A consumer toy brand wants a palm-sized quadcopter with guarded rotors, sold as a set with a two-stick hand remote. Its buyers are children and beginners who fly indoors, hit walls often and land hard. The craft must hold its height when the player lets go, and stop its rotors if one is blocked or the radio link is lost. Nobody should reach a battery without a tool, and opening the remote's battery compartment must leave no loose fastener.

The brand's look is a white craft and remote, red controls and a glassy red front to the remote. Use is indoors and dry. The radio works in the licence-free 2.4 GHz band.

A contract toy moulder will make 200,000 sets a year. Its moulds may carry side slides but no collapsing cores. Assembly is by hand, with no wet adhesives on the line.

| Need | Target or limit |
|---|---|
| Craft, over everything | 95 × 110 × 36 mm at most |
| Craft mass, ready to fly | 32 g at most |
| Rated electrical power in hover | 8 W |
| Hover on one charge | 0.09 h |
| Lift at full throttle | at least 1.4 times the weight |
| Landing | 20 N shared by four feet |
| Flown sideways into a flat wall | blades do not touch it |
| Charging | brand's USB lead: 4.2 V, 0.2 A, two-pin JST PH plug, 2.0 mm pitch |
| Remote, over its sticks at any tilt | 125 × 95 × 48 mm at most |
| Remote mass with batteries | 125 g at most |
| Remote batteries | standard household cells, 20 h of use |
| Thumb push on a remote key | 50 N |
| Radio reach, open air | 40 m |

The designer's answer:

**What the air asks for**

I start with a craft of 30.2 g, which leaves 1.8 g under the limit. Each rotor then holds up 7.55 g, or 0.074 N. A 34 mm propeller sweeps about 900 mm², so the ideal hover power is 0.074^1.5 / √(2 × 1.2 × 0.0009) = 0.43 W a rotor. Small blades are far from ideal. I estimate 0.52 mN·m at 21,600 rpm, which is 1.18 W at the shaft.

A geared motor could turn a larger, slower propeller. At the 95 mm length limit, with the rings touching and the same 3.6 mm from blade tip to ring outside, it could be about 40 mm across. That cuts the ideal power by 16%, but gear friction takes some of this back, and four gear pairs with their shafts add weight and assembly work. I press the propeller straight on the motor shaft.

The motor is a bought 6 × 15 mm coreless type, 14,000 rpm/V and 1.4 ohm. It gives 0.68 mN·m an ampere above 0.05 A, so hover takes about 0.82 A at 75% duty. At full throttle and 3.7 V I expect 26,500 rpm, 0.79 mN·m, 1.2 A and 11.4 g of lift. The rated torque is 0.8 mN·m. The controller limits current to 1.8 A, about 1.2 mN·m. Two bronze bearings come with the motor.

The power and time targets together ask for 8 × 0.09 = 0.72 Wh, which a 200 mAh pack would just hold. But at the full 32 g I expect 10.3 W in hover, and that asks for 10.3 × 0.09 / 3.7 = 0.25 Ah. I take a 270 mAh lithium-polymer pack, 8 mm thick, which holds 1.0 Wh. It gives 8 A steadily, against 4.9 A at full throttle.

**Stacking the middle between four bores**

The rotors stand at x ±22 and y ±29.5 mm. Between opposite ring bores only 2 × (29.5 − 18.3) = 22.4 mm remains. The pack is 17.5 mm wide and the board 19 mm, so they cannot lie side by side. I lay the pack underneath and the board above it, with two wings in the wider waist for the motor sockets. A foam pad, 2 mm thick in a 1.5 mm gap, holds the pack down.

**Who carries the rings**

The rings could belong to the lower frame, with a plain lid above. They would then hang only from the arms and thin struts. I put them in the upper shell, where the crown runs into their inner sides. The lower frame has the deck, battery bay, arms and motor pods. Each pod has one deep arm toward the middle and two struts, a third of a turn away on either side, which prop the ring.

Each strut's tip snaps 0.8 mm into an eye under its ring. Four 1.4 × 5 mm screws hold the middle, with about 3 mm in the shell's bosses. The two end screws also clamp the board. The snaps and screws need no wet adhesive, the three foam pads must be bought self-adhesive, and no screw enters the battery bay.

Both mouldings are polypropylene, which bends in a crash and suits the snaps. At this volume injection moulding is the clear choice, and 0.9 mm is the general wall. The eyes need four side slides, but no collapsing core. The spine's skin is 1.1 mm thick to lead the melt outward. The frame is fed in the belly's middle, so that all four arms fill alike.

The motor cups have crush ribs 5.91 mm across for the 6.0 mm can. Their lower ends are windowed, leaving a 3.8 mm strap as the foot. The propellers are PA6, two of each hand, with a dot under the blades of the clockwise ones and on their arms. Diagonal rotors turn alike, so their torques cancel.

**Leads, sensing and stopping**

Each motor's two 0.6 mm leads leave through a trough in the foot, climb the pod, pass behind a barbed hook and lie in a groove under the arm. Pips narrow the groove to 0.5 mm, less than a lead. The leads rise through the deck to a keyed plug under the board.

A barometer holds height and a gyroscope holds attitude. A 50 milliohm shunt for each motor shows a blocked rotor, and the controller stops all four after 0.3 s at the current limit or on a lost link. The charging socket, behind a 0.35 A fuse, and the slide switch reach through the deck at the nose.

**A remote that takes a thumb**

Without cells I estimate the remote at 75 g. Three AA cells weigh about 69 g and would bring it to 144 g, over the limit. Three AAA cells weigh 34 g. At 35 mA and roughly 1,000 mAh they last about 29 h.

The two housings are ABS, with 1.9 mm side walls. They meet at a lip and close with four 2.2 mm screws. The board hangs from the top housing on four more. The sticks are bought modules with a round gate at 25°. Under each, a cross of ribs stands 0.1 mm below the board to take the thumb's push.

The keys are hollow ABS mouldings on tactile switches. A 50 N push on the centre key puts 50 / 2.54 = 20 MPa in its 1.8 mm stem, half of ABS's yield near 40 MPa. The board, as a strip 29 mm wide and 1.6 mm thick between screws 38 mm apart, sees 50 × 38 / 4 / 12.4 = 38 MPa, low for FR4, which breaks above 300 MPa. The switch has no stop beside it and takes the whole push.

The battery door hooks in with two tabs and has one waisted screw, which stays in the door when undone. A red polycarbonate window sits across the seam at the front, with two ribs behind it.

**Putting it together and taking it apart**

Each motor's plug goes down its cup and out by a window, then the motor is pressed in. The pack, its foam and the board follow. The motor plugs go in first and the pack's plug last, with the switch off. The shell snaps down, four screws go in from below, and the propellers are pressed on with the motors supported. Service runs backwards: a propeller pulls off, and a motor unplugs once the shell is open.

In the remote, the keys lie in the top housing and the board is screwed over them. The contacts are pushed into the bottom housing. The supply wires are long enough for the halves to open like a book.

**Check against the brief**

The model that follows still lacks the grilles asked for below. They hold up its release.

- **Craft size:** met, 85 × 100 × 32.2 mm from feet to spine, within 95 × 110 × 36 mm.
- **Craft mass:** 30.2 g on estimate as modelled, 7.4 g of it the pack; to be weighed with the grilles. All eight must share the 1.8 g left, about 0.22 g each.
- **Hover power:** missed. The motors take 4 × 0.82 × 0.75 × 3.7 = 9.1 W; electronics and lamps bring it to 9.4 W. Even a 28 g craft with a 200 mAh pack would take 8.3 W. At the full 32 g I expect 4 × 0.87 × 0.78 × 3.7 + 0.3 = 10.3 W, and more with the grilles' drag. I know no cheap cure, so the buyer must say whether that is acceptable.
- **Hover time:** met on estimate as modelled, not yet secured with the grilles. 0.27 Ah / 2.54 A = 0.106 h, with the pack fully drained; 200 mAh in a 28 g craft would give 0.2 / 2.24 = 0.089 h. Any reserve shortens it. At 32 g it is 0.27 / 2.78 = 0.097 h, so the grilles' drag and the reserve must share 7% of the charge. If they take more, the time is missed: the bay has no room for a longer pack, and a thicker one would use up the grilles' weight.
- **Lift:** 4 × 11.4 / 30.2 = 1.5 times the weight on estimate; to be tested. At 32 g it is 4 × 11.4 / 32 = 1.43, which falls short if the grilles' drag takes over 2% of the lift. The motor must then be wound faster in the same 6 × 15 mm can, as a larger one would fit neither the cup nor the 1.8 g left.
- **Landing:** to be tested. Each foot takes 5 N. Where the leads leave the arm, 22 mm from the motor axis, one side wall is cut away. An arm only 3.6 mm deep there would see 110 N·mm and about 50 MPa, above polypropylene's yield near 30 MPa. I want it to hold alone, without the deck and struts, and with a third of the yield in hand. The cut ends 23.6 mm from the axis, so this takes a section modulus of 5 × 23.6 / 20 = 5.9 mm³. The arm is therefore 7 mm deep along the cut, which gives about 7.9 mm³ and 5 × 23.6 / 7.9 = 15 MPa. With one wall it also bends sideways, which brings the stress to about 20 MPa. This is still the arm's weakest place.
- **Wall contact:** met while the rings keep their shape, as they stand 3.6 mm outside the blade tips. Whether a hard hit can bend a ring across the 1.5 mm gap to the blades is to be tested.
- **Guarded rotors:** missed. The rings are bumpers: at the tips, the blades' leading edges rise about 0.4 mm above the rings' outer sides, and fingers can reach in from above and below. Each rotor therefore needs a grille on both sides, too fine for a child's finger and freed only with a tool. The upper one is fitted after the propeller, the lower one from below once the leads are laid, as the motor's plug comes up through that opening. Still to be worked out are their fastening, bars that a finger cannot press into the blades at about 0.22 g a grille, and their drag.
- **Charging lead:** the JST PH socket fits the plug. Its plus is on circuit 1; the lead's polarity is not given and must be confirmed.
- **Remote size:** met, about 112 × 84 × 43 mm with a stick at full tilt; 125 × 95 × 48 mm is allowed.
- **Remote mass:** met on estimate, 109 g of the 125 g.
- **Remote batteries:** AAA cells, 29 h on estimate if all their charge is used; to be tested. The 3.3 V supply sits behind a diode and sags even before the cells fall to 3.3 / 3 = 1.1 V each. The charge used by then must be worked out: 20 h takes 700 mAh.
- **Key push:** stem and board hold; the switch is to be tested. If it fails, the keys need a stop that takes the push off it.
- **Radio reach:** to be tested, with a quarter-wave wire aerial at each end, about 30 mm long for the 2.4 GHz band.
- **Battery access:** met. The craft's pack is behind four screws, the remote's cells behind one captive screw.
- **Height hold and rotor stop:** provided for, except for a rotor blocked at low throttle; to be tested in flight. A blocked motor reaches the 1.8 A limit only above 1.8 × 1.5 / 3.7 = 73% duty, and hover is at 75%. For lower throttle the controller must also judge current against duty.
- **Look:** met, with a white craft and remote, red stick caps and keys, and the red window.

design.py (build123d, millimetres) builds the pieces and their assembly, and ends with product, the parts list, where each made piece names the folder of its shop programs. Its other words: bodies: what moves as one, the first standing still; joins: how the copies of a body hold; joints: a tree, each at 0 in the pose drawn; stops: copies that meet at the end of a range; cables: drawn only; order: each copy with the way it comes from, and how far; show: about six seconds of the product at work; stands: false if it is held, hung or bolted down; yearly: how many are made in a year; spec: the ratings, loads, sizes and flows of such a product; drives: what moves each axis; balances: it walks, flies, swims or balances. Part 1 of 2:

FILE: design.py
"""Palm-sized guarded quadcopter with its two-stick remote."""
import math
from functools import cache
from itertools import accumulate

from build123d import *


# ---------------------------------------------------------------- craft: layout
# x runs along the spine from nose (-) to tail (+); heights are above the motors' lower ends.
ROTOR_X, ROTOR_Y = 22, 29.5
CORNERS = [(1, -1), (-1, -1), (-1, 1), (1, 1)]  # rotors 1 to 4; 1 and 3 turn anticlockwise
ROTORS = [(sx * ROTOR_X, sy * ROTOR_Y) for sx, sy in CORNERS]
BLADE_ANGLES = [28, 65, 2, 13]
WALL = 0.9

# upper shell
RING_R, BORE_R = 20.5, 18.3
RIM_Z, RING_TOP, CROWN_RISE = 18, 20.5, 7.8
SHELL_DRAFT, SHELL_EDGE = 3, 0.6
NOSE_X, NOSE_R, TAIL_X, TAIL_R, WAIST_R = 27.6, 7, 29.4, 10, 1.8
CROWN_ACROSS = [(0, 1), (8, 0.97), (13, 0.84), (18, 0.59), (24, 0.32), (30, 0.14), (37, 0.03), (44, 0), (52, 0)]  # y, share of the rise
CROWN_ALONG = [(0, 1), (8, 1), (15, 0.99), (22, 0.94), (28, 0.73), (33, 0.42), (38, 0.13), (44, 0.01)]  # x, share of the rise
SPINE_TOP, SPINE_END, SPINE_SINK = 29.2, 25, 27  # the spine arches down into the crown at both ends
SPINE_FOOT, SPINE_FLAT, SPINE_BEVEL, SPINE_CAMBER = 10, 8.8, 1.6, 0.25
SPINE_LEADER = 0.2  # its skin is so much thicker, to lead the melt from the gate toward the rings
ROOM_X, ROOM_Y = 35, 29  # the hollow ends where the rings begin
PANEL_RIM = 2.8
TREADS = [(12.8, 26, 17, 25), (17, 24.3, 24, 23.2)]  # y and z at the inner and outer edge of each louvre tread
VENT_W = 1
EAR_W, FORK_W, EAR_H, EAR_T, EAR_LEAN, EAR_BLEND = 5, 8, 2, 1.1, 15, 1.2  # under each ring hang two ears for the struts and a fork for the arm
EAR_RAMP, FORK_PLAY = (0.5, 0.8), 0.1  # the ramp springs the ring outward over a strut's tip
EYE_W, EYE_H, EYE_FLARE = 1.7, 1.1, 18

# craft screws, 1.4 x 5 thread-forming
END_SCREW_X, SIDE_SCREW_Y = 23, 21.5
END_SEAT_Z, SIDE_SEAT_Z = 21.4, 16.4
SCREW_L, PILOT_D, CLEAR_D, BOSS_D, WELL_D = 5, 1.1, 1.6, 3, 3.2

# lower frame
ARM_ANGLE, STRUT_TURN = 46, 120  # the arm's angle to the spine; the struts stand a third of a turn from it
POD_R, POD_TOP, POD_FLOOR, FOOT_Z = 4, 15.9, 0, -3
POD_BORE, POD_DRAFT, POD_MOUTH = 6.04, 0.55, 0.3
POD_GRIP, RIB_D, RIB_LAND, RIB_ANGLES = 5.91, 1.2, 2.8, (50, 130, 230, 310)  # four crush ribs above the windows grip the 6 mm can
WINDOW_TOP, STRAP_W, FOOT_EDGE = 7, 3.8, 2.4
LEAD_WAY, LEAD_WAY_FLOOR, LEAD_WAY_H = 3.2, 1.7, 2.2  # a trough across the foot leads from under the motor to the windows
SPOKE_Z, SPLIT_Z, SPOKE_R = 12, 17.5, 18.5  # arms and struts climb from the pod to the ring
STRUT_D, STRUT_ROOT, ARM_W, ARM_OVER, ARM_UNDER, ARM_HEEL, ARM_REACH = 1.3, 1.7, 2.5, 0.5, 4, 24, 28
ARM_KEEL, ARM_RISE = 11, 1.8  # an arm's lower edge runs level at this height past the leads' exit, then rises over this length to the bay's
STRUT_HEAD, HEAD_L, HEAD_PLAY = 2.8, 1.3, 0.15  # a strut's head props its ear
TIP_W, TIP_H, TIP_CATCH, TIP_LEAD = 1.5, 1, 0.8, 0.4  # its tip snaps into the ear's eye
HOOK_R, HOOK_L, HOOK_GAP, HOOK_THROAT, HOOK_OVER, HOOK_UNDER = 5.6, 4.4, 1, 0.45, 0.4, 0.9
GROOVE_W, GROOVE_ROOF, GROOVE_SPAN = 0.8, 1, (4.8, 26)  # the leads lie in the arm's underside
PIP_D, PIP_L, PIP_PROUD, PIP_PLACES = 0.8, 1.5, 0.15, (12.5, 16.5)  # pairs of pips narrow the groove to less than a lead
EXIT_SPAN, EXIT_W = (19.6, 23.6), 1.2  # where the leads leave the groove and rise through the deck
DOT_D, DOT_H, DOT_R, DOT_ROW = 1, 0.25, 12, 2  # a dot under the clockwise propellers' blades and on their arms tells the hands apart
DECK_Z, DECK_T, DECK_GAP = SPLIT_Z, 0.8, 0.2  # the deck closes the shell's hollow
DECK_TOP = DECK_Z + DECK_T
BAY_Z, BAY_PLAY, BAY_CORNER = 12.2, (1, 0.7), 0.5  # play along and across, for a pack 0.5 over size
FLOOR_Z = BAY_Z + WALL
SHIELD_L, SHIELD_T, SHIELD_TOP = 11, 0.85, 21.2  # a wall on each side of the bay keeps the pouch off the motors' sockets
GATE_PAD, GATE_PAD_H, SPRUE_D, DRILL_POINT = 4.4, 0.6, 2.4, 118  # the sprue is drilled off a pad in the belly's middle
RESTS, REST_D, PIN_D, PIN_L = [(-19.6, 0), (END_SCREW_X, 4.8), (END_SCREW_X, -4.8)], 2.2, 1, 1.2  # the first two carry a pin

# propeller; heights above the hub's lower edge
PROP_Z, HUB_R, HUB_SHOULDER, HUB_H = 16.4, 3.4, 6, 10.4
BLADES = 4
BLADE_ROWS = [(2.2, 2.1, 4.6, -1.4, 1.3), (4, 4, 5.3, -1.5, 1.1), (6.5, 5, 5.7, -1.5, 1.2), (10, 4.5, 5.4, -1.5, 1.6),
              (13.5, 3.5, 4.8, -1.5, 2), (16.7, 2.5, 4.2, -1.5, 2.4)]  # radius, then y and z of the leading and the trailing edge
BLADE_T, BLADE_LAND, BLADE_CAMBER = 0.85, 0.5, 0.05
HUB_BORE, HUB_FLATS, HUB_BOSS_R, HUB_POCKET = 0.85, 0.37, 1.2, 7  # three flats in the bore crush by 0.03 on the 0.8 motor shaft

# bought 6 x 15 coreless motor; heights above its end cap
MOTOR_D, MOTOR_L, SHAFT_D, SHAFT_OUT = 6, 15, 0.8, 5
HUB_BORE_DEPTH = POD_FLOOR + MOTOR_L + SHAFT_OUT - PROP_Z  # the shaft bottoms in the hub, which keeps it off the pod

# flight board and cell
BOARD_Z, BOARD_T, BOARD_X, BOARD_Y, BOARD_WING = 22.6, 0.8, 25.8, 9.5, 14.7
WING_X = (9.3, 16.5)  # each wing narrows between two bores
NOTCH_X, NOTCH_Y = 15.8, -7.4  # one tail corner is cut back for the cell's leads
CELL_L, CELL_W, CELL_H, FOAM_T, FOAM_CORNER = 32, 17.5, 8, 2, 1  # the whole pack, with its protection board and tape
SWITCH_AT, SWITCH_TRAVEL, SWITCH_PITCH, KNOB_W = (-21.8, 5.8), 2, 2.5, 1.5
CHARGE_AT, CHARGE_PITCH, CHARGE_BODY, OPENING_PLAY = (-21.8, -5.8), 2, (5.9, 4.5, 6), 0.2  # JST PH, 2.0 pitch
CHARGE_ROW = 1.7  # the pins of a B2B-PH-K stand so far from its slotted wall
CHARGE_OFFSET = CHARGE_BODY[1] / 2 - CHARGE_ROW  # from the pins to the middle of the body
# plugs and sockets that lie on the board: pitch, pin, width, height, the socket's length, from its back to its pins, the plug's nose and its grip
MOTOR_PLUG = (1.25, 0.3, 4.25, 3.4, 5.5, 1.05, 2.7, 1.2)  # Molex PicoBlade 53048-0210
CELL_PLUG = (2.6, 0.8, 6.2, 3.2, 6, 0.7, 3.5, 3.5)  # BT2.0
SOCKET_WALL, PLUG_TIGHT = 0.5, 0.05  # a plug's flanks are its friction lock
MOTOR_SOCKET_AT, CELL_SOCKET_AT = (2.6, 11.4), (18.1, 3)  # the middle of the pins
ANTENNA_PAD, BAROMETER = (-16.6, 7.4), (10.9, 4.4)
LEAD_D, CELL_LEAD_D, LEAD_HOLE, CELL_HOLE, CELL_PIN_HOLE, MOTOR_PIN_HOLE = 0.6, 1.1, 0.8, 1.1, 1.2, 0.55
FOAM_PAD, BAROMETER_FOAM, BAROMETER_ROOM = (8, 6), (6.4, 5.6), 3.4  # one pad holds the cell down; another lies on the barometer's collar

# ---------------------------------------------------------------- remote: layout
# In its own frame x runs to the pilot's right, y away from him and z from the back to the face.
REMOTE_AT, REMOTE_TURN, REMOTE_TILT, REMOTE_ROLL = (-59.7, -19.6, 23.65), -37.7, 42, 0.5
HOVER = 91
OUTLINE = [(0, 41.2, 6.9), (20, 40.4, 7), (34, 37.5, 6.8), (44.5, 31.3, 5.6), (51, 22, 3.8), (54.3, 10, 2.6), (55.8, -5, 2.3), (55.6, -17, 2.5),
           (52.5, -27, 3.6), (44.5, -34.8, 5.6), (34, -38.6, 6.3), (20, -40.5, 6.3), (0, -41.2, 6.3)]  # x, y and the bevel's width
BACK_KNEE, SEAM_Z, SHOULDER_Z, FACE_Z, BACK_BEVEL = 6.5, 15, 22, 28, 5.5
FACE_EDGE, SHOULDER_EDGE, KNEE_EDGE, BACK_EDGE = 1.2, 4, 6, 4
CASE_WALL, SKIN, CASE_DRAFT, LIP_W, LIP_H, LIP_GAP = 1.9, 1.7, 1.5, 0.9, 1.5, 0.1
STICKS = [(-31.5, 10.5), (31.5, 10.5)]
COLLAR_R, COLLAR_TOP_R, COLLAR_HOLE, COLLAR_H, COLLAR_BLEND = 13.9, 11.6, 20, 4.2, 1.5
DOME_R, DOME_WALL, DOME_GAP, DOME_RIM = 12, 1, 0.35, 1.2  # heights of the cap count from the stick's pivot; at full throw the rim stays 1 inside the collar
NECK_R, NECK_Z, CUP_R, CUP_Z, CUP_TOP, CUP_HOLE, TEETH = 3.5, 13.2, 6.5, 16, 17.6, 4, 12
PIVOT_H, STICK_TILT, STICK_BODY, STICK_GATE, LEVER_D, LEVER_FLAT, LEVER_TOP, SOCKET_FOOT = 6.5, 25, 13, 4, 3, 2.4, 11.8, 7.2
SOCKET_PLAY, SOCKET_RIB, SOCKET_CRUSH = 0.04, 0.6, 0.1
STICK_LEGS = [(sx * 5.7, sy * 5.7) for sx in (1, -1) for sy in (1, -1)]
POT_PINS = [[(k * 2.5, -8) for k in (-1, 0, 1)], [(8, k * 2.5) for k in (-1, 0, 1)]]
POWER_AT, POWER_D, POWER_COLLAR = (0, 18), 10.6, 13.8
LAMP_AT, LAMP_HOLE, LAMP_Z, LAMP_PITCH = (0, 5), 3.4, 23.6, 2.54
PAD_AT, PAD_R, PAD_H = (0, -16), 15.6, 1
KEY_IN, KEY_OUT, KEY_SPOKE, CENTRE_KEY_D, KEY_PROUD = 6.7, 12.5, 2.8, 8, 1
KEY_GAP, KEY_FLANGE, KEY_WALL, KEY_STEM, KEY_TRAVEL = 0.2, 1, 1, 1.8, 0.25
KEY_PLAY = 0.3  # between a key's flange and the face, so that no tolerance holds a switch down
KEY_R = (KEY_IN + KEY_OUT) / 2
KEY_NAMES = ["right key", "forward key", "left key", "back key", "centre key", "power button"]
KEY_PLACES = [(PAD_AT[0] + KEY_R * dx, PAD_AT[1] + KEY_R * dy) for dx, dy in ((1, 0), (0, 1), (-1, 0), (0, -1))] + [PAD_AT, POWER_AT]
KEY_TURNS = [0, 90, 180, 270, 0, 90]
TACT_W, TACT_BODY, TACT_H, TACT_FEET = 6, 3.4, 5, (4.5, 7)  # bought 6 x 6 x 5 tactile switch
LENS_W, LENS_FRONT, LENS_ARC = 41, 43.1, 146
LENS_H, LENS_BACK, LENS_WALL, LENS_FLANGE = 8, 36.5, 1.2, 1.5

# inside the remote
PCB_Z, PCB_T, PCB_X, PCB_TOP, PCB_STEP, PCB_TAB, PCB_BOTTOM = 16.4, 1.6, 44, 24, -2, 24, -31
PCB_FACE = PCB_Z + PCB_T
PCB_SCREWS = [(sx * x, y) for sx in (1, -1) for x, y in ((13, 19.5), (19, -26))]
CASE_SCREWS = [(sx * x, y) for sx in (1, -1) for x, y in ((27, 29), (42, -19))]
CASE_SEAT_Z, TOWER_TOP, CASE_SCREW_D, CASE_SCREW_L, CASE_PILOT, CASE_CLEAR, CASE_BOSS, CASE_WELL = 19, 21, 2.2, 6.5, 1.7, 2.5, 4.6, 4.8
STICK_HOLE, LAMP_HOLES = 1, 0.9
SUPPLY_PADS, AERIAL_PAD = [(17, -7), (21, -7)], (7, 22)
AAA_D, AAA_L, AAA_PITCH, AAA_Z = 10.3, 44.3, 10.8, 7.2  # three AAA cells, IEC R03
BAY_Y, BAY_ROOF, BAY_WALL = -8, 12.6, 1.3
PLATE_T, PLATE_H, PLATE_SLOT, PLATE_RIB, RIB_H, TAB_W, TAB_L, TAB_HOLE = 0.3, 10.7, 0.4, 1, 7, 2.6, 2.3, 1
TAB_HOLE_Y = TAB_W / 2 - TAB_L  # the solder tab ends 1.5 under the board
DIMPLE_D, DIMPLE_H, DIMPLE_Y = 2.4, 0.7, BAY_ROOF - AAA_Z  # a dimple reaches past the ribs to the shortest plus pole, or centres a spring
TOOTH_Y, TOOTH = 5.2, 0.38  # a tooth on each edge bites 0.2 into its slot
SPRING_D, SPRING_WIRE, SPRING_COILS, SPRING_FITTED, SPRING_FREE = 5.5, 0.5, 3.5, 4.5, 7.5
BAY_L, BAY_W = AAA_L + SPRING_FITTED + 2 * PLATE_T + DIMPLE_H, 3 * AAA_PITCH
BUZZER_AT, SOUND_AT, SOUND_HOLE, SOUND_PITCH = (-1, 18.5), (0, 23), 1.8, 3
STAND_L, STAND_T, STAND_GAP = 5, 1.3, 0.1
BACKING_L, BACKING_T, BACKING_GAP = 11, 1.6, 0.05  # a rib behind each end of the front window takes a push or a fall on it
DOOR_W, DOOR_NEAR, DOOR_FAR, DOOR_GAP = 54, -30, 17, 0.2
DOOR_SCREW, DOOR_SEAT, DOOR_TAB_X, DOOR_TAB_W, DOOR_TAB_L = (0, 12.8), 2, 14, 6, 1.6
# The door's screw is captive: its thread is driven once through the lip, and backs out of the boss 0.3 before it meets the lip again.
DOOR_SCREW_L, DOOR_THREAD_L, DOOR_WAIST, DOOR_LIP_D, DOOR_LIP = 9.5, 4.2, 1.6, 1.9, 0.8
DOOR_PILOT_Z, DOOR_BOSS_Z = DOOR_SEAT + DOOR_SCREW_L - DOOR_THREAD_L, DOOR_SEAT + DOOR_SCREW_L + 0.5

ON_BASE = (Align.CENTER, Align.CENTER, Align.MIN)


def slope(degrees):
    return math.tan(math.radians(degrees))


def polar(centre, radius, degrees):
    return (centre[0] + radius * math.cos(math.radians(degrees)), centre[1] + radius * math.sin(math.radians(degrees)))


def post(d, z0, z1, draft=1.0, at=(0, 0)):
    """A round post or core pin, d across at z0, that narrows toward z1."""
    high, base = abs(z1 - z0), Plane((*at, z0), x_dir=(1, 0, 0), z_dir=(0, 0, z1 - z0))
    return Solid.make_cone(d / 2, d / 2 - high * slope(draft), high, base) if draft else Solid.make_cylinder(d / 2, high, base)


def drafted(face, z0, z1, draft=1.0):
    """A plan outline at z0, drawn up or down to z1 with draft."""
    with BuildPart(mode=Mode.PRIVATE) as block:
        flat = Pos(0, 0, z0) * face
        extrude(flat if z1 > z0 else -flat, abs(z1 - z0), taper=draft)
    return block.part


def rounded(w, h, r, at=(0, 0)):
    """A rectangle with round corners, as a plan outline."""
    face = Face.make_rect(w, h)
    return Pos(*at) * (face.fillet_2d(r, face.vertices()) if r else face)


def turned(*profile):
    """A round piece from its half section (r, z)."""
    with BuildPart(mode=Mode.PRIVATE) as piece:
        with BuildSketch(Plane.XZ):
            Polygon(*profile, align=None)
        revolve(axis=Axis.Z)
    return piece.part


def arm_heading(sx, sy):
    """From a rotor's axis along its arm, toward the middle."""
    return math.degrees(math.atan2(-sy * math.sin(math.radians(ARM_ANGLE)), -sx * math.cos(math.radians(ARM_ANGLE))))


PODS = [Location((*at, 0), (0, 0, arm_heading(*corner))) for at, corner in zip(ROTORS, CORNERS)]  # x runs along the arm
HOOK_SIDES = [-sx * sy for sx, sy in CORNERS]  # the side of each arm that faces the waist
STRUTS = [pod * Rot(0, 0, turn) for pod in PODS for turn in (STRUT_TURN, -STRUT_TURN)]
END_SCREWS = [(s * END_SCREW_X, 0) for s in (-1, 1)]
SIDE_SCREWS = [(0, s * SIDE_SCREW_Y) for s in (-1, 1)]


# ---------------------------------------------------------------- craft: upper shell
def shell_plan(inset, z):
    """Four rings, joined by a notch at nose and tail and a small waist on each side."""
    ring = RING_R - inset
    waist_y = ROTOR_Y + math.sqrt((RING_R + WAIST_R) ** 2 - ROTOR_X ** 2)
    to_waist = math.degrees(math.atan2(waist_y - ROTOR_Y, -ROTOR_X))
    at_waist = polar((ROTOR_X, ROTOR_Y), ring, to_waist)
    edges = []
    for sx, end, radius in ((-1, NOSE_X, NOSE_R), (1, TAIL_X, TAIL_R)):
        dx, dy = end + radius - ROTOR_X, -ROTOR_Y
        normal = math.degrees(math.atan2(dy, dx) + math.acos((RING_R + radius) / math.hypot(dx, dy)))
        on_ring, on_notch = polar((ROTOR_X, ROTOR_Y), ring, normal), polar((end + radius, 0), -radius - inset, normal)
        spot = lambda p, sy: (sx * p[0], sy * p[1], z)
        edges.append(Edge.make_three_point_arc(spot(on_notch, 1), spot((end - inset, 0), 1), spot(on_notch, -1)))
        for sy in (1, -1):
            edges.append(Edge.make_line(spot(on_notch, sy), spot(on_ring, sy)))
            edges.append(Edge.make_three_point_arc(spot(on_ring, sy), spot((ROTOR_X, ROTOR_Y + ring), sy), spot(at_waist, sy)))
    for sy in (1, -1):
        edges.append(Edge.make_three_point_arc((at_waist[0], sy * at_waist[1], z), (0, sy * (waist_y - WAIST_R - inset), z), (-at_waist[0], sy * at_waist[1], z)))
    return Face(Wire(edges))


def both_ways(rows):
    return [(-a, b) for a, b in rows[:0:-1]] + rows


def crown(drop):
    """All that lies under the arched top, lowered by drop."""
    sections = []
    for x, along in both_ways(CROWN_ALONG):
        top = [(x, y, RING_TOP + CROWN_RISE * along * across - drop) for y, across in both_ways(CROWN_ACROSS)]
        left, right = top[0], top[-1]
        low = [right, (x, right[1], RIM_Z - 2), (x, left[1], RIM_Z - 2), left]
        arch = Edge.make_spline(top, parameters=[p[1] for p in top])
        sections.append(Wire([arch, *(Edge.make_line(p, q) for p, q in zip(low, low[1:]))]))
    return Solid.make_loft(sections)


def spine(inset):
    """The raised, bevelled back."""
    sections = []
    for share in (-1, -0.8, -0.5, 0, 0.5, 0.8, 1):
        x = share * SPINE_END
        z = SPINE_TOP - (SPINE_TOP - SPINE_SINK) * (0.25 * share ** 2 + 0.75 * share ** 6) - inset
        flat, foot = SPINE_FLAT - inset / 2, SPINE_FOOT - inset / 2
        low = [(x, flat, z - SPINE_CAMBER), (x, foot, z - SPINE_CAMBER - SPINE_BEVEL), (x, -foot, z - SPINE_CAMBER - SPINE_BEVEL), (x, -flat, z - SPINE_CAMBER)]
        sections.append(Wire([Edge.make_three_point_arc(low[-1], (x, 0, z), low[0]), *(Edge.make_line(p, q) for p, q in zip(low, low[1:]))]))
    return Solid.make_loft(sections)


def guard_block(inset, z0):
    """The drafted plan with its four flared bores."""
    height, lean = SPINE_TOP + 1 - z0, slope(SHELL_DRAFT)
    inset += (z0 - RIM_Z) * lean
    with BuildPart(mode=Mode.PRIVATE) as block:
        loft([shell_plan(inset, z0), shell_plan(inset + height * lean, z0 + height)], ruled=True)
        for (x, y), (sx, sy) in zip(ROTORS, CORNERS):
            with Locations(Location((x, y, z0), (0, 0, 90 * sy))):
                Cone(BORE_R + inset, BORE_R + inset + height * lean, height, align=ON_BASE, mode=Mode.SUBTRACT)
    return block.part


def louvre(sy, drop):
    """What lies above the two stepped treads of one side, lowered by drop."""
    (y0, z0, y1, z1), (y2, z2, y3, z3) = TREADS
    start, end = (0.1, VENT_W - 0.1) if drop else (0, 0)
    fall = (z0 - z1) / (y1 - y0)
    steps = [(y0 + start, z0 + 1.2 - drop), (y0 + end, z0 - end * fall - drop), (y1 + start, z1 - start * fall - drop), (y2 + end, z2 - end * fall - drop),
             (y3, z3 - drop), (y3, SPINE_TOP + 2), (y0 + start, SPINE_TOP + 2)]
    with BuildPart(mode=Mode.PRIVATE) as cutter:
        with BuildSketch(Plane.YZ):
            make_face(Wire.make_polygon([(sy * y, z) for y, z in steps]).edges())
        extrude(amount=ROTOR_X - 4, both=True)
    return cutter.part


def between_rims(part):
    """Keeps a cutter off the rims that run round the bores."""
    return part.cut(*(post(2 * (BORE_R + PANEL_RIM), SPINE_TOP + 3, RIM_Z, -SHELL_DRAFT, at) for at in ROTORS))


def shell_room(wall):
    """The hollow under the crown, for a skin of this thickness."""
    with BuildPart(mode=Mode.PRIVATE) as room:
        add(crown(wall))
        add(spine(wall + SPINE_LEADER))
        add(guard_block(wall, RIM_Z - 1), mode=Mode.INTERSECT)
        add(drafted(rounded(2 * (ROOM_X + WALL - wall), 2 * (ROOM_Y + WALL - wall), 0), RIM_Z - 1, SPINE_TOP + 1, SHELL_DRAFT), mode=Mode.INTERSECT)
        for sy in (1, -1):
            add(louvre(sy, wall), mode=Mode.SUBTRACT)
    return room.part


def ear(width, thick):
    """A tab that carries the bore's wall on below the ring, blended into it, about a rotor's axis."""
    low, top, root = RIM_Z - EAR_H, RIM_Z + 0.05, width / 2 + EAR_H * slope(EAR_LEAN)
    with BuildPart(mode=Mode.PRIVATE) as tab:
        with BuildSketch(Plane.YZ.offset(BORE_R - 2)) as face:
            half = [(width / 2, low), (root, top), (root + 2, top), (root + 2, top + 1)]
            Polygon(*half, *[(-y, z) for y, z in half[::-1]], align=None)
            fillet([face.vertices().sort_by_distance((s * root, top, 0))[0] for s in (1, -1)], EAR_BLEND)
            fillet(face.vertices().group_by(Axis.Y)[0], EAR_BLEND / 2)
        extrude(amount=4)
        add(Rot(0, 0, 180) * (post(2 * (BORE_R + thick), low - 1, RIM_Z, 0) - post(2 * BORE_R, low - 1, RIM_Z, 0)), mode=Mode.INTERSECT)
    return tab.part


def eye_plan():
    """An ear's eye, which flares outward so that a slide along x or y draws from it."""
    near, far = BORE_R - 0.1, BORE_R + EAR_T + 0.2
    wide = EYE_W / 2 + (far - near) * slope(EYE_FLARE)
    return Face(Wire.make_polygon([(near, -EYE_W / 2), (far, -wide), (far, wide), (near, EYE_W / 2)]))


def strut_ear():
    """An ear with its eye, and the ramp under it."""
    low, (deep, high) = RIM_Z - EAR_H, EAR_RAMP
    with BuildPart(mode=Mode.PRIVATE) as tab:
        add(ear(EAR_W, EAR_T))
        add(drafted(eye_plan(), RIM_Z - EYE_H, RIM_Z, 0), mode=Mode.SUBTRACT)
        with BuildSketch(Plane.XZ):
            Polygon((BORE_R - 0.2, low), (BORE_R + deep, low), (BORE_R - 0.2, low + high), align=None)
        extrude(amount=STRUT_HEAD / 2 + 0.2, both=True, mode=Mode.SUBTRACT)
    return tab.part


def arm_fork():
    """Its slot widens downward, to find the arm."""
    half = ARM_W / 2 + FORK_PLAY
    with BuildPart(mode=Mode.PRIVATE) as fork:
        add(ear(FORK_W, WALL))  # its back is flush with the wall above, and passes the deck with the same gap
        with BuildSketch(Plane.YZ.offset(BORE_R - 2)):
            Polygon((half, RIM_Z), (-half, RIM_Z), (-half - 0.3, RIM_Z - EAR_H), (half + 0.3, RIM_Z - EAR_H), align=None)
        extrude(amount=4, mode=Mode.SUBTRACT)
    return fork.part


@cache
def make_upper_shell():
    with BuildPart() as shell:
        add(guard_block(0, RIM_Z))
        add(crown(0), mode=Mode.INTERSECT)
        top = shell.faces().sort_by(lambda f: f.bounding_box().min.Z)[-1]
        fillet(top.edges(), SHELL_EDGE)
        add(spine(0))
        add(shell_room(WALL), mode=Mode.SUBTRACT)
        # sunk louvre panels, each tread with a vent along its inner edge
        for sy in (1, -1):
            add(between_rims(louvre(sy, 0)), mode=Mode.SUBTRACT)
            for y, z, _, _ in TREADS:
                add(between_rims(Pos(0, sy * (y + VENT_W / 2), z) * Box(2 * ROTOR_X - 8, VENT_W, 4, mode=Mode.PRIVATE)), mode=Mode.SUBTRACT)
        # screw bosses
        for places, foot, root, seat in ((END_SCREWS, BOARD_Z + BOARD_T, 27.3, END_SEAT_Z), (SIDE_SCREWS, DECK_TOP, 23, SIDE_SEAT_Z)):
            for at in places:
                add(post(BOSS_D, foot, root, -1, at))
                add(post(PILOT_D, foot, seat + SCREW_L + 0.6, 0.5, at), mode=Mode.SUBTRACT)
        # ears for the struts' tips, and forks that straddle the arms
        eyed, fork = strut_ear(), arm_fork()
        add([*(place * eyed for place in STRUTS), *(place * cheek for place in PODS for cheek in fork.solids())])
    return shell.part


# ---------------------------------------------------------------- craft: lower frame
def spoke_z(r):
    """Height of the struts' centre line, and of the arms' widest line, at this distance from a rotor's axis."""
    return SPOKE_Z + (SPLIT_Z - SPOKE_Z) * (r - POD_R) / (SPOKE_R - POD_R)


def across(r, half):
    """An upright section at r, from the corners (y, z) of one half."""
    return Face(Wire.make_polygon([(r, y, z) for y, z in half] + [(r, -y, z) for y, z in half[::-1]]))


def along_arm(half, start, end):
    """A section, with heights from the arm's widest line, that climbs from start to the ring and runs on level to end."""
    knee = across(SPOKE_R, [(y, SPLIT_Z + z) for y, z in half])
    return Solid.extrude(knee, Vector(start - SPOKE_R, 0, spoke_z(start) - SPLIT_Z)) + Solid.extrude(knee, Vector(end - SPOKE_R, 0, 0))


def arm():
    """A deep blade, whose lower edge climbs from the pod, then runs level to the bay; it is deepest where the leads' exit weakens it."""
    half, deep, heel = ARM_W / 2, SPLIT_Z - ARM_KEEL + 0.3, BAY_Z + 0.2
    level = POD_R + (ARM_KEEL + ARM_UNDER - SPOKE_Z) * (SPOKE_R - POD_R) / (SPLIT_Z - SPOKE_Z)
    with BuildPart(mode=Mode.PRIVATE) as beam:
        add(along_arm([(half - deep * slope(POD_DRAFT), -deep), (half, 0), (half - 0.15, ARM_OVER)], POD_R - 0.7, ARM_REACH))
        with BuildSketch(Plane.XZ):
            Polygon((0, 0), (ARM_REACH + 1, 0), (ARM_REACH + 1, heel), (ARM_HEEL + ARM_RISE, heel), (ARM_HEEL, ARM_KEEL), (level, ARM_KEEL),
                    (0, spoke_z(0) - ARM_UNDER), align=None)
        extrude(amount=ARM_W, both=True, mode=Mode.SUBTRACT)
    return beam.part


def lead_groove(side):
    """The groove under an arm, less its pips, and the gap in its wall by which the leads leave."""
    uphill = Vector(1, 0, spoke_z(1) - spoke_z(0))
    with BuildPart(mode=Mode.PRIVATE) as groove:
        deep = SPLIT_Z - ARM_KEEL
        add(along_arm([(GROOVE_W / 2 + deep * slope(POD_DRAFT), -deep - 0.3), (GROOVE_W / 2, -GROOVE_ROOF)], *GROOVE_SPAN))
        for r in PIP_PLACES:
            for s in (1, -1):
                start = Vector(r, s * (GROOVE_W / 2 - PIP_PROUD + PIP_D / 2), spoke_z(r) - ARM_UNDER + 0.5) - uphill.normalized() * PIP_L / 2
                add(Solid.make_cylinder(PIP_D / 2, PIP_L, Plane(start, z_dir=uphill)), mode=Mode.SUBTRACT)
        gap = rounded(EXIT_SPAN[1] - EXIT_SPAN[0], ARM_W / 2 + 0.4, 0, (sum(EXIT_SPAN) / 2, side * (ARM_W / 4 + 0.2)))
        add(drafted(gap, ARM_KEEL - 0.5, SPLIT_Z - GROOVE_ROOF - 0.1, 1))
    return groove.part


def lead_hook(side):
    """A finger beside the arm, open toward the pod; the barb at its tip keeps the leads behind it."""
    flank, end = ARM_W / 2, HOOK_R + HOOK_L
    inner, outer = flank + HOOK_GAP, flank + HOOK_GAP + WALL
    corners = [(end, 0.8), (end, outer), (HOOK_R, outer), (HOOK_R, inner), (HOOK_R + 0.5, flank + HOOK_THROAT), (HOOK_R + 0.9, flank + HOOK_THROAT),
               (HOOK_R + 0.9, inner), (end - WALL, inner), (end - WALL, 0.8)]
    underside = Face(Wire.make_polygon([(r, side * y, spoke_z(r) - HOOK_UNDER) for r, y in corners]))
    return Solid.extrude(underside, Vector(0, 0, HOOK_UNDER + HOOK_OVER))


def strut():
    """A round strut with the head that props its ear and the tip that lies in the eye, along x."""
    shoulder, tip = BORE_R - HEAD_PLAY, BORE_R + TIP_CATCH
    neck, high = shoulder - HEAD_L, STRUT_D / 2 + 0.15
    a, b = (Vector(r, 0, spoke_z(r)) for r in (POD_R - 0.6, neck + 0.4))
    with BuildPart(mode=Mode.PRIVATE) as rod:
        add(Solid.make_cone(STRUT_ROOT / 2, STRUT_D / 2, (b - a).length, Plane(a, z_dir=b - a)))
        loft([across(neck, [(TIP_W / 2, spoke_z(neck) - high), (TIP_W / 2, spoke_z(neck) + high)]),
              across(shoulder, [(STRUT_HEAD / 2, spoke_z(shoulder) - high), (STRUT_HEAD / 2, RIM_Z)])], ruled=True)
        with BuildSketch(Plane.XZ):
            Polygon((shoulder, RIM_Z - TIP_H), (tip, RIM_Z - TIP_H), (tip, RIM_Z - TIP_LEAD), (tip - TIP_LEAD, RIM_Z), (shoulder, RIM_Z), align=None)
        extrude(amount=TIP_W / 2, both=True)
    return rod.part


def pod_bore():
    """A plain socket with a lead-in: the end cap stands on two ledges, with the leads' trough between them, and four ribs grip the can."""
    mouth = POD_BORE + 2 * (POD_TOP - POD_FLOOR) * slope(POD_DRAFT)
    with BuildPart(mode=Mode.PRIVATE) as bore:
        add(Rot(0, 0, RIB_ANGLES[0]) * post(POD_BORE, POD_FLOOR, POD_TOP + 1, -POD_DRAFT))
        rib = post(RIB_D, POD_FLOOR, WINDOW_TOP + RIB_LAND, 0) + post(RIB_D, WINDOW_TOP + RIB_LAND, POD_TOP + 1, POD_DRAFT)
        add([Rot(0, 0, angle) * Pos((POD_GRIP + RIB_D) / 2, 0) * rib for angle in RIB_ANGLES], mode=Mode.SUBTRACT)
        add(turned((0, POD_TOP - 1), (POD_GRIP / 2 - 0.1, POD_TOP - 1), (mouth / 2 + POD_MOUTH / 2, POD_TOP), (mouth / 2 + POD_MOUTH / 2, POD_TOP + 1), (0, POD_TOP + 1)))
        loft([Pos(0, 0, POD_FLOOR - LEAD_WAY_H) * rounded(LEAD_WAY_FLOOR, STRAP_W + 0.3, 0), Pos(0, 0, POD_FLOOR) * rounded(LEAD_WAY, STRAP_W + 0.6, 0)], ruled=True)
    return bore.part


@cache
def motor_pod(side):
    """A windowed motor cup on its foot, with its grooved arm, lead hook and struts."""
    with BuildPart(mode=Mode.PRIVATE) as cup:
        with BuildSketch(Plane.XZ) as profile:
            foot_r = POD_R - (SPOKE_Z - FOOT_Z) * slope(0.6)
            Polygon((0, FOOT_Z), (foot_r, FOOT_Z), (POD_R, SPOKE_Z), (POD_R - 0.04, POD_TOP), (0, POD_TOP), align=None)
            fillet(profile.vertices().group_by(Axis.Y)[0].sort_by(Axis.X)[-1], FOOT_EDGE)
        revolve(axis=Axis.Z)
        # a window on each side leaves the strap that is the foot
        for s in (1, -1):
            add(drafted(rounded(12, 4, 0, (0, s * (STRAP_W / 2 + 2))), FOOT_Z - 0.1, WINDOW_TOP, 1), mode=Mode.SUBTRACT)
        add([arm(), lead_hook(side), *(Rot(0, 0, turn) * strut() for turn in (STRUT_TURN, -STRUT_TURN))])
        add([pod_bore(), lead_groove(side)], mode=Mode.SUBTRACT)
        if side < 0:
            add(post(DOT_D, spoke_z(DOT_R), spoke_z(DOT_R) + ARM_OVER + DOT_H, 5, (DOT_R, 0)))
    return cup.part


def deck_plan():
    """The shell's hollow at its rim, less a gap all round, with a slot for the leads beside each arm."""
    inset = WALL + DECK_GAP
    with BuildSketch(mode=Mode.PRIVATE) as plan:
        Rectangle(2 * (ROOM_X - DECK_GAP), 2 * (ROOM_Y - DECK_GAP))
        add(shell_plan(inset, 0), mode=Mode.INTERSECT)
        with Locations(*ROTORS):
            Circle(BORE_R + inset, mode=Mode.SUBTRACT)
        for place, side in zip(PODS, HOOK_SIDES):
            with Locations(place * Pos((BORE_R + EXIT_SPAN[1]) / 2, side * (ARM_W + EXIT_W + 0.2) / 2)):
                RectangleRounded(EXIT_SPAN[1] - BORE_R, EXIT_W, 0.4, mode=Mode.SUBTRACT)
    return plan.sketch.face()


def cell_bay(wall):
    """The room for the cell, or with a wall round and under it."""
    plan = rounded(CELL_L + BAY_PLAY[0] + 2 * wall, CELL_W + BAY_PLAY[1] + 2 * wall, BAY_CORNER + wall)
    return drafted(plan, FLOOR_Z - wall, DECK_TOP, -1)


@cache
def make_lower_frame():
    with BuildPart() as frame:
        # the deck and the cell's closed bay
        add([drafted(deck_plan(), DECK_Z, DECK_TOP, 0), cell_bay(WALL)])
        add([place * motor_pod(side) for place, side in zip(PODS, HOOK_SIDES)])
        add(cell_bay(0), mode=Mode.SUBTRACT)
        shield_y = (CELL_W + BAY_PLAY[1] + SHIELD_T) / 2 + 0.1
        add([drafted(rounded(SHIELD_L, SHIELD_T, 0.3, (0, s * shield_y)), DECK_TOP, SHIELD_TOP, 0.6) for s in (1, -1)])
        add(post(GATE_PAD, BAY_Z, BAY_Z - GATE_PAD_H, 30))
        add(turned((0, BAY_Z - GATE_PAD_H), (SPRUE_D / 2, BAY_Z - GATE_PAD_H), (0, BAY_Z - GATE_PAD_H + SPRUE_D / 2 / slope(DRILL_POINT / 2))), mode=Mode.SUBTRACT)
        # a seat under each louvre panel takes a screw
        add([post(BOSS_D + 0.3, DECK_Z, SIDE_SEAT_Z, 1, at) for at in SIDE_SCREWS])
        # hollow towers, rests and two locating pins carry the board
        add([*(post(WELL_D + 2 * WALL, DECK_TOP, BOARD_Z, 1, at) for at in END_SCREWS), *(post(REST_D, DECK_TOP, BOARD_Z, 1, at) for at in RESTS),
             *(post(PIN_D, BOARD_Z, BOARD_Z + PIN_L, 3, at) for at in RESTS[:2])])
        add([post(WELL_D + 0.1, DECK_Z, END_SEAT_Z, 1, at) for at in END_SCREWS], mode=Mode.SUBTRACT)
        with Locations(*END_SCREWS, *SIDE_SCREWS):
            Cylinder(CLEAR_D / 2, SPINE_TOP, align=ON_BASE, mode=Mode.SUBTRACT)
        # the switch's knob and the charging socket stand out through the deck
        with BuildSketch(Plane.XY.offset(DECK_Z)):
            with Locations(SWITCH_AT):
                RectangleRounded(KNOB_W + SWITCH_TRAVEL + 4 * OPENING_PLAY, KNOB_W + 4 * OPENING_PLAY, 0.3)
            with Locations((CHARGE_AT[0], CHARGE_AT[1] + CHARGE_OFFSET)):
                RectangleRounded(CHARGE_BODY[0] + 2 * OPENING_PLAY, CHARGE_BODY[1] + 2 * OPENING_PLAY, 0.3)
        extrude(amount=DECK_T, mode=Mode.SUBTRACT)
    return frame.part


# ---------------------------------------------------------------- craft: propellers
def blade_line(row, shares):
    """Points on a blade's camber line, from the trailing edge (0) to the leading edge (1)."""
    x, lead_y, lead_z, trail_y, trail_z = row
    bulge = BLADE_CAMBER * math.hypot(lead_y - trail_y, lead_z - trail_z)
    return [Vector(x, trail_y + t * (lead_y - trail_y), trail_z + t * (lead_z - trail_z) + 4 * bulge * t * (1 - t)) for t in shares]


def blade():
    shares, sections = (0, 0.25, 0.5, 0.75, 1), []
    for row in BLADE_ROWS:
        line = blade_line(row, shares)
        steep = (line[-1] - line[0]).length / (line[-1].Y - line[0].Y)
        half = [Vector(0, 0, steep * (BLADE_LAND + (BLADE_T - BLADE_LAND) * 4 * t * (1 - t)) / 2) for t in shares]
        upper, lower = [p + h for p, h in zip(line, half)], [p - h for p, h in zip(line, half)]
        sections.append(Wire([Edge.make_spline(upper, parameters=shares), Edge.make_line(upper[-1], lower[-1]),
                              Edge.make_spline(lower[::-1], parameters=shares), Edge.make_line(lower[0], upper[0])]))
    return Solid.make_loft(sections)


@cache
def make_propeller_ccw():
    with BuildPart() as propeller:
        with BuildSketch(Plane.XZ):
            with BuildLine():
                shoulder = (HUB_R - HUB_SHOULDER * slope(0.6), HUB_SHOULDER)
                Polyline((0, HUB_H), (0, 0), (HUB_R, 0), shoulder)
                Bezier(shoulder, (shoulder[0] - 0.1, HUB_H - 2.4), (1.5, HUB_H), (0, HUB_H))
            make_face()
        revolve(axis=Axis.Z)
        with PolarLocations(0, BLADES):
            add(blade())
        # the hub is cored out round the shaft's boss
        add(post(2 * (HUB_R - WALL), 0, HUB_POCKET, 1.5) - post(2 * HUB_BOSS_R, 0, HUB_POCKET, -0.6), mode=Mode.SUBTRACT)
        with BuildSketch():
            Circle(HUB_BORE / 2)
            RegularPolygon(HUB_FLATS, 3, major_radius=False, mode=Mode.INTERSECT)
        extrude(amount=HUB_BORE_DEPTH, mode=Mode.SUBTRACT)
        Cone(HUB_FLATS + 0.3, HUB_FLATS - 0.1, 0.4, align=ON_BASE, mode=Mode.SUBTRACT)
    return propeller.part


@cache
def make_propeller_cw():
    with BuildPart() as propeller:
        add(mirror(make_propeller_ccw(), Plane.XZ, mode=Mode.PRIVATE))
        # a dot under every blade, which keeps the balance
        x, y, z = blade_line(BLADE_ROWS[DOT_ROW], [0.5])[0]
        with PolarLocations(0, BLADES):
            add(post(DOT_D, z - 0.1, z - BLADE_T / 2 - DOT_H - 0.15, 5, (x, -y)))
    return propeller.part


# ---------------------------------------------------------------- craft: bought motor
def make_motor_can():
    """Drawn steel can, with the sleeve that carries magnet and bearings."""
    r = MOTOR_D / 2
    return turned((r - 0.2, 0.9), (r, 0.9), (r, MOTOR_L - 0.2), (r - 0.2, MOTOR_L), (0.75, MOTOR_L), (0.75, 3.6), (1, 3.6), (1, MOTOR_L - 0.3), (r - 0.2, MOTOR_L - 0.3))


def make_motor_magnet():
    return turned((1, 4), (2.2, 4), (2.2, 13.8), (1, 13.8))


def make_motor_bearing():
    return turned((SHAFT_D / 2 + 0.02, 0), (0.75, 0), (0.75, 1.4), (SHAFT_D / 2 + 0.02, 1.4))


def make_motor_end_cap():
    """Plastic cap with the thrust face and two wire brushes; the leads leave its end face."""
    r = MOTOR_D / 2
    with BuildPart() as cap:
        add(turned((0, 0), (r - 0.4, 0), (r - 0.05, 0.4), (r - 0.05, 0.9), (r - 0.2, 0.9), (r - 0.2, 2.3), (2.1, 2.3), (2.1, 0.8), (0, 0.8)))
        with Locations((0, 0, 1.8)):
            with PolarLocations(0.95, 2):
                Box(0.2, 2.6, 0.2, align=(Align.CENTER, Align.CENTER, Align.CENTER))
                with Locations((0, 1.5, -0.3)):
                    Box(0.6, 0.8, 1.4)
    return cap.part


def make_motor_rotor():
    """Shaft, commutator and the self-supporting cup winding."""
    r, tip = SHAFT_D / 2, MOTOR_L + SHAFT_OUT
    return turned((0, 0.83), (r, 0.83), (r, 1.2), (0.8, 1.2), (0.8, 2.6), (2.65, 2.6), (2.65, 13.6), (2.35, 13.6), (2.35, 3.3), (r, 3.3), (r, tip - 0.1), (r - 0.1, tip), (0, tip))


# ---------------------------------------------------------------- craft: electrics
def flight_outline():
    quarter = [(BOARD_X, BOARD_Y - 1.5), (BOARD_X - 1.5, BOARD_Y), (WING_X[1], BOARD_Y), (WING_X[0] + 3, BOARD_Y + 1.5), (WING_X[0] - 0.8, BOARD_WING)]
    half = quarter + [(-x, y) for x, y in quarter[::-1]]
    return half + [(-x, -y) for x, y in half[:-3]] + [(NOTCH_X, NOTCH_Y), (BOARD_X - 1.5, NOTCH_Y), (BOARD_X, NOTCH_Y + 1.5)]


FLIGHT_MOUNTS = [(at, CLEAR_D + 0.1) for at in END_SCREWS] + [(at, PIN_D + 0.2) for at in RESTS[:2]]
SWITCH_PINS = [(SWITCH_AT[0] + k * SWITCH_PITCH, SWITCH_AT[1]) for k in (-1, 0, 1)]
# each socket's plus pin, then its minus pin; plus is circuit 1 of the charging socket and of all four motor sockets
CHARGE_PINS = [(CHARGE_AT[0] + k * CHARGE_PITCH / 2, CHARGE_AT[1]) for k in (-1, 1)]
CELL_PINS = [(CELL_SOCKET_AT[0] + k * CELL_PLUG[0] / 2, CELL_SOCKET_AT[1]) for k in (1, -1)]
MOTOR_PINS = [[(sx * MOTOR_SOCKET_AT[0] + sy * k * MOTOR_PLUG[0] / 2, sy * MOTOR_SOCKET_AT[1]) for k in (-1, 1)] for sx, sy in CORNERS]
FLIGHT_HOLES = ([(at, LEAD_HOLE) for at in SWITCH_PINS + CHARGE_PINS + [ANTENNA_PAD]] + [(at, MOTOR_PIN_HOLE) for at in sum(MOTOR_PINS, [])]
                + [(at, CELL_PIN_HOLE) for at in CELL_PINS])


def bare_board(outline, holes, thickness):
    with BuildPart(mode=Mode.PRIVATE) as board:
        with BuildSketch():
            Polygon(*outline, align=None)
            for at, d in holes:
                with Locations(at):
                    Circle(d / 2, mode=Mode.SUBTRACT)
        extrude(amount=thickness)
    return board.part


def make_flight_board():
    return bare_board(flight_outline(), FLIGHT_MOUNTS + FLIGHT_HOLES, BOARD_T)


def make_pouch_cell():
    """801730 pouch, 30 long, with its protection board folded under the tape at the +x end."""
    with BuildPart() as cell:
        Box(CELL_L, CELL_W, CELL_H, align=ON_BASE)
        fillet(cell.edges().filter_by(Axis.X), 1.5)
        chamfer(cell.faces().filter_by(Axis.X).edges(), 0.4)
    return cell.part


def foam_cut(length, width, hole=0):
    with BuildPart(mode=Mode.PRIVATE) as pad:
        with BuildSketch():
            RectangleRounded(length, width, FOAM_CORNER)
            if hole:
                Circle(hole / 2, mode=Mode.SUBTRACT)
        extrude(amount=FOAM_T)
    return pad.part


def make_foam_pad():
    return foam_cut(*FOAM_PAD)


def make_barometer_foam():
    return foam_cut(*BAROMETER_FOAM, BAROMETER_ROOM)


def make_switch_body():
    """SS12D00 slide switch, hanging under the board's underside at z = 0."""
    with BuildPart() as switch:
        with Locations((0, 0, -3.6)):
            Box(3.7, 8.6, 3.6, align=ON_BASE)
            Box(KNOB_W + 0.1, KNOB_W + SWITCH_TRAVEL, 1, align=ON_BASE, mode=Mode.SUBTRACT)
        with Locations((0, 0, -3.2)):
            Box(2.8, 7, 2, align=ON_BASE, mode=Mode.SUBTRACT)
        with GridLocations(0, SWITCH_PITCH, 1, 3):
            Box(0.3, 0.6, BOARD_T + 0.5, align=ON_BASE)
    return switch.part


def make_switch_slider():
    with BuildPart() as slider:
        with Locations((0, 0, -3.15)):
            Box(2.7, 4, 1.9, align=ON_BASE)
        with Locations((0, 0, -7.6)):
            Box(KNOB_W, KNOB_W, 4.5, align=ON_BASE)
    return slider.part


def make_charging_socket():
    """Upright JST PH header, B2B-PH-K, mouth down; the origin is between its pins, and the slot in the nearer wall keys the plug."""
    length, width, high = CHARGE_BODY
    deep = high - 1.2
    with BuildPart() as socket:
        with Locations((0, CHARGE_OFFSET, -high)):
            Box(length, width, high, align=ON_BASE)
            Box(length - 2 * SOCKET_WALL, width - 2 * SOCKET_WALL, deep, align=ON_BASE, mode=Mode.SUBTRACT)
            with Locations((0, -width / 2)):
                Box(1, 2, deep, align=ON_BASE, mode=Mode.SUBTRACT)
        with Locations((0, 0, 1.2 - high)):
            with GridLocations(CHARGE_PITCH, 0, 2, 1):
                Box(0.5, 0.5, high - 1.2 + BOARD_T + 0.5, align=ON_BASE)
    return socket.part


def plug_nose(sizes, tight=0.0):
    """The keyed nose that a plug and its socket share; two corners are cut off, so that it goes in one way only."""
    _, _, width, high, length, back, nose, _ = sizes
    with BuildPart(mode=Mode.PRIVATE) as form:
        with BuildSketch(Plane.XZ.offset(back - length)) as section:
            with Locations((0, high / 2)):
                Rectangle(width - 2 * SOCKET_WALL + tight, high - 2 * SOCKET_WALL)
            chamfer(section.vertices().group_by(Axis.Y)[-1], 0.6)
        extrude(amount=nose)
    return form.part


def lying_socket(sizes):
    """A two-pin socket that lies on z = 0 with its mouth toward +y; the origin is between its solder pins."""
    pitch, pin, width, high, length, back, _, _ = sizes
    with BuildPart(mode=Mode.PRIVATE) as socket:
        with Locations((0, length / 2 - back)):
            Box(width, length, high, align=ON_BASE)
        add(plug_nose(sizes), mode=Mode.SUBTRACT)
        with Locations((0, 0, -BOARD_T - 0.5)):
            with GridLocations(pitch, 0, 2, 1):
                Cylinder(pin / 2, BOARD_T + 0.5, align=ON_BASE)
    return socket.part


def lying_plug(sizes):
    _, _, width, high, length, back, _, grip = sizes
    with BuildPart(mode=Mode.PRIVATE) as plug:
        with Locations((0, length - back + grip / 2, high / 2)):
            Box(width, grip, high - 0.3)
        add(plug_nose(sizes, PLUG_TIGHT))
        chamfer(plug.faces().sort_by(Axis.Y)[0].edges(), 0.3)
    return plug.part


def make_motor_socket():
    return lying_socket(MOTOR_PLUG)


def make_motor_plug():
    return lying_plug(MOTOR_PLUG)


def make_cell_socket():
    return lying_socket(CELL_PLUG)


def make_cell_plug():
    return lying_plug(CELL_PLUG)


def pan_screw(d, shank):
    """Pan-head screw for plastics, with a cross recess; the head bears on z = 0. shank: its half section from the tip up."""
    head, high = 0.95 * d, 0.83 * d
    with BuildPart(mode=Mode.PRIVATE) as screw:
        add(turned(*shank, (head, 0), (head, 0.55 * high), (0.67 * head, high), (0, high)))
        with Locations((0, 0, high)):
            with PolarLocations(0, 2, angular_range=180):
                Box(d, 0.25 * d, high, mode=Mode.SUBTRACT)
    return screw.part


def tapping_screw(d, length):
    return pan_screw(d, [(0, -length), (0.1 * d, -length), (d / 2, 0.8 * d - length), (d / 2, 0)])


def make_craft_screw():
    return tapping_screw(1.4, SCREW_L)


def make_remote_screw():
    return tapping_screw(CASE_SCREW_D, CASE_SCREW_L)


def make_door_screw():
    """Captive screw: blunt, with a plain waist between head and thread."""
    r, waist, run_out = CASE_SCREW_D / 2, DOOR_WAIST / 2, DOOR_THREAD_L - DOOR_SCREW_L
    return pan_screw(CASE_SCREW_D, [(0, -DOOR_SCREW_L), (r - 0.4, -DOOR_SCREW_L), (r, 0.5 - DOOR_SCREW_L), (r, run_out), (waist, run_out), (waist, 0)])

# ---------------------------------------------------------------- remote: housings
def case_section(z, inset, bevel=0.0, lean=0.0):
    """The housing's outline at a height, set in by inset plus a share of the bevel's width; lean adds a wall measured square to the bevel."""
    knots = [0, *accumulate(math.dist(a[:2], b[:2]) for a, b in zip(OUTLINE, OUTLINE[1:]))]
    half = lambda points, s: Edge.make_spline([(s * p.X, p.Y, z) for p in points], [Vector(s, 0, 0), Vector(-s, 0, 0)], parameters=knots, scale=False)
    base, points = half([Vector(x, y) for x, y, _ in OUTLINE], 1), []
    for x, y, width in OUTLINE:
        along = base.tangent_at((x, y, z))
        depth = inset + bevel * width + lean * math.hypot(1, width / (FACE_Z - SHOULDER_Z))
        points.append(Vector(x, y) + Vector(along.Y if x else 0, -along.X) * depth)
    return Face(Wire([half(points, 1), half(points, -1)]))


def level_edges(form, k):
    """The k-th of a form's level rims, counted from below."""
    return form.edges().filter_by(lambda e: e.length > 100).group_by(Axis.Z, tol_digits=1)[k]


def top_form(wall, skin):
    """The top housing's outside (0, 0), or the room inside a wall and a face of these thicknesses."""
    draft = (SHOULDER_Z - SEAM_Z) * slope(CASE_DRAFT)
    with BuildPart(mode=Mode.PRIVATE) as form:
        loft([case_section(SEAM_Z, wall), case_section(SHOULDER_Z - 0.3 * wall, wall + draft),
              case_section(FACE_Z - skin, draft, 1 - skin / (FACE_Z - SHOULDER_Z), skin)], ruled=True)
        if not wall:
            fillet(level_edges(form, 1), SHOULDER_EDGE)
            fillet(level_edges(form, -1), FACE_EDGE)
    return form.part


def bottom_form(wall, skin):
    """The same for the bottom housing; a room runs on past the seam."""
    top = TOWER_TOP if wall else SEAM_Z
    inset = lambda z: wall + (SEAM_Z - z) * slope(CASE_DRAFT if not wall else 0.6)
    with BuildPart(mode=Mode.PRIVATE) as form:
        knee = BACK_KNEE + 0.35 * wall
        loft([case_section(skin, BACK_BEVEL + 0.45 * wall), case_section(knee, inset(knee)), case_section(top, inset(top))], ruled=True)
        for k, radius in ((1, KNEE_EDGE), (0, BACK_EDGE)):
            fillet(level_edges(form, k), radius - wall)
    return form.part


def case_band(inset, z0, z1):
    return Solid.extrude(case_section(z0, inset), Vector(0, 0, z1 - z0))


def lens_notch():
    """The opening for the front window, half in each housing."""
    with BuildPart(mode=Mode.PRIVATE) as notch:
        with BuildSketch(Plane.XZ.offset(-LENS_BACK)):
            with Locations((0, SEAM_Z)):
                RectangleRounded(LENS_W + 0.4, LENS_H + 0.4, 2.7)
        extrude(amount=-8)
    return notch.part


def key_plan(grow):
    """An arc key's outline about the pad's centre, grown all round."""
    with BuildSketch(mode=Mode.PRIVATE) as plan:
        Circle(KEY_OUT + grow)
        Circle(KEY_IN - grow, mode=Mode.SUBTRACT)
        tip = (KEY_SPOKE / 2 - grow) * math.sqrt(2)
        Polygon((tip, 0), (tip + 20, -20), (tip + 20, 20), align=None, mode=Mode.INTERSECT)
        fillet(plan.vertices(), max(0.5 + grow, 0.3))
    return plan.sketch.face()


def collar(foot, top, high):
    """A raised cone with a round edge, blended into the face."""
    with BuildPart(mode=Mode.PRIVATE) as ring:
        with BuildSketch(Plane.XZ) as profile:
            Polygon((0, -0.5), (foot + COLLAR_BLEND, -0.5), (foot + COLLAR_BLEND, 0), (foot, 0), (top, high), (0, high), align=None)
            for corner, radius in (((foot, 0, 0), COLLAR_BLEND), ((top, high, 0), 0.6)):
                fillet(profile.vertices().sort_by_distance(corner)[0], radius)
        revolve(axis=Axis.Z)
    return ring.part


def stick_room():
    """The spherical clearance round a stick's dome, about the stick's axis."""
    ball = Pos(0, 0, PCB_FACE + PIVOT_H) * Solid.make_sphere(DOME_R + DOME_GAP, angle1=5, angle2=90)
    return ball + post(COLLAR_HOLE, FACE_Z, FACE_Z + COLLAR_H + 1, 0)


def screw_boss(at, foot, root):
    """A boss that hangs from the face, with the lead-in and pilot hole of a 2.2 screw."""
    return post(CASE_BOSS - 0.2, foot, root + 0.5, -0.7, at) - post(CASE_PILOT, foot, root + 0.5, 0.5, at) - post(CASE_PILOT + 0.6, foot, foot + 0.4, 45, at)


@cache
def make_top_housing():
    roof = FACE_Z - SKIN
    with BuildPart() as housing:
        add(top_form(0, 0))
        # raised collars round the sticks, the key pad and the power button
        add([*(Pos(*at, FACE_Z) * collar(COLLAR_R, COLLAR_TOP_R, COLLAR_H) for at in STICKS), Pos(*PAD_AT, FACE_Z) * collar(PAD_R, PAD_R - 1.2, PAD_H),
             Pos(*POWER_AT, FACE_Z) * collar(POWER_COLLAR / 2, POWER_COLLAR / 2 - 0.9, PAD_H)])
        add(top_form(CASE_WALL, SKIN), mode=Mode.SUBTRACT)
        add(case_band(LIP_W, SEAM_Z, SEAM_Z + LIP_H + 0.2), mode=Mode.SUBTRACT)
        add([lens_notch(), *(Pos(*at) * stick_room() for at in STICKS)], mode=Mode.SUBTRACT)
        # openings for the keys and the lamp
        with BuildSketch(Plane.XY.offset(roof)):
            with Locations(PAD_AT):
                Circle(CENTRE_KEY_D / 2 + KEY_GAP)
                with PolarLocations(0, 4):
                    add(key_plan(KEY_GAP))
            with Locations(POWER_AT):
                Circle(POWER_D / 2 + KEY_GAP)
            with Locations(LAMP_AT):
                Circle(LAMP_HOLE / 2)
        extrude(amount=SKIN + PAD_H, mode=Mode.SUBTRACT)
        with Locations((*LAMP_AT, FACE_Z - 0.4)):
            Cone(LAMP_HOLE / 2, LAMP_HOLE / 2 + 0.4, 0.4, align=ON_BASE, mode=Mode.SUBTRACT)
        add([screw_boss(at, foot, roof) for places, foot in ((PCB_SCREWS, PCB_FACE), (CASE_SCREWS, TOWER_TOP)) for at in places])
    return housing.part


def bay_form(grow):
    """The battery bay and the door's recess as seen from the back, grown by a wall."""
    with BuildPart(mode=Mode.PRIVATE) as bay:
        add(drafted(rounded(BAY_L + 2 * grow, BAY_W + 2 * grow, grow, (0, BAY_Y)), BAY_ROOF + grow, SKIN / 2 if grow else 0, -0.6))
        add(drafted(door_plan(DOOR_GAP + grow), SKIN / 2 if grow else 0, SKIN + grow, 0))
        add(post(CASE_WELL + 2.6 + 2 * grow, SKIN / 2, DOOR_SEAT + SKIN + grow, 0, DOOR_SCREW))
    return bay.part


def door_plan(grow):
    return rounded(DOOR_W + 2 * grow, DOOR_FAR - DOOR_NEAR + 2 * grow, 3 + grow, (0, (DOOR_FAR + DOOR_NEAR) / 2))


def door_tab_rooms():
    return [drafted(rounded(DOOR_TAB_W + 0.6, DOOR_TAB_L + 5, 0, (s * DOOR_TAB_X, DOOR_NEAR + 1.1)), SKIN, SKIN + 3, 0) for s in (1, -1)]


def plate_ribs():
    """Ribs on one end wall of the bay, behind which the contact plates slide."""
    wall_x, rib_x = BAY_L / 2, BAY_L / 2 - PLATE_SLOT - PLATE_RIB / 2
    with BuildPart(mode=Mode.PRIVATE) as ribs:
        for y in (-BAY_W / 2, AAA_PITCH / 2, BAY_W / 2):
            add(drafted(rounded(PLATE_RIB, 3, 0, (rib_x, y)), BAY_ROOF + 0.3, BAY_ROOF - RIB_H, 0.6))
            add(drafted(rounded(1.6, 1, 0, (wall_x - 0.2, y)), BAY_ROOF + 0.3, BAY_ROOF - RIB_H, 0.6))
    return ribs.part


BAY_ENDS = [Location((0, BAY_Y, 0), (0, 0, turn)) for turn in (0, 180)]
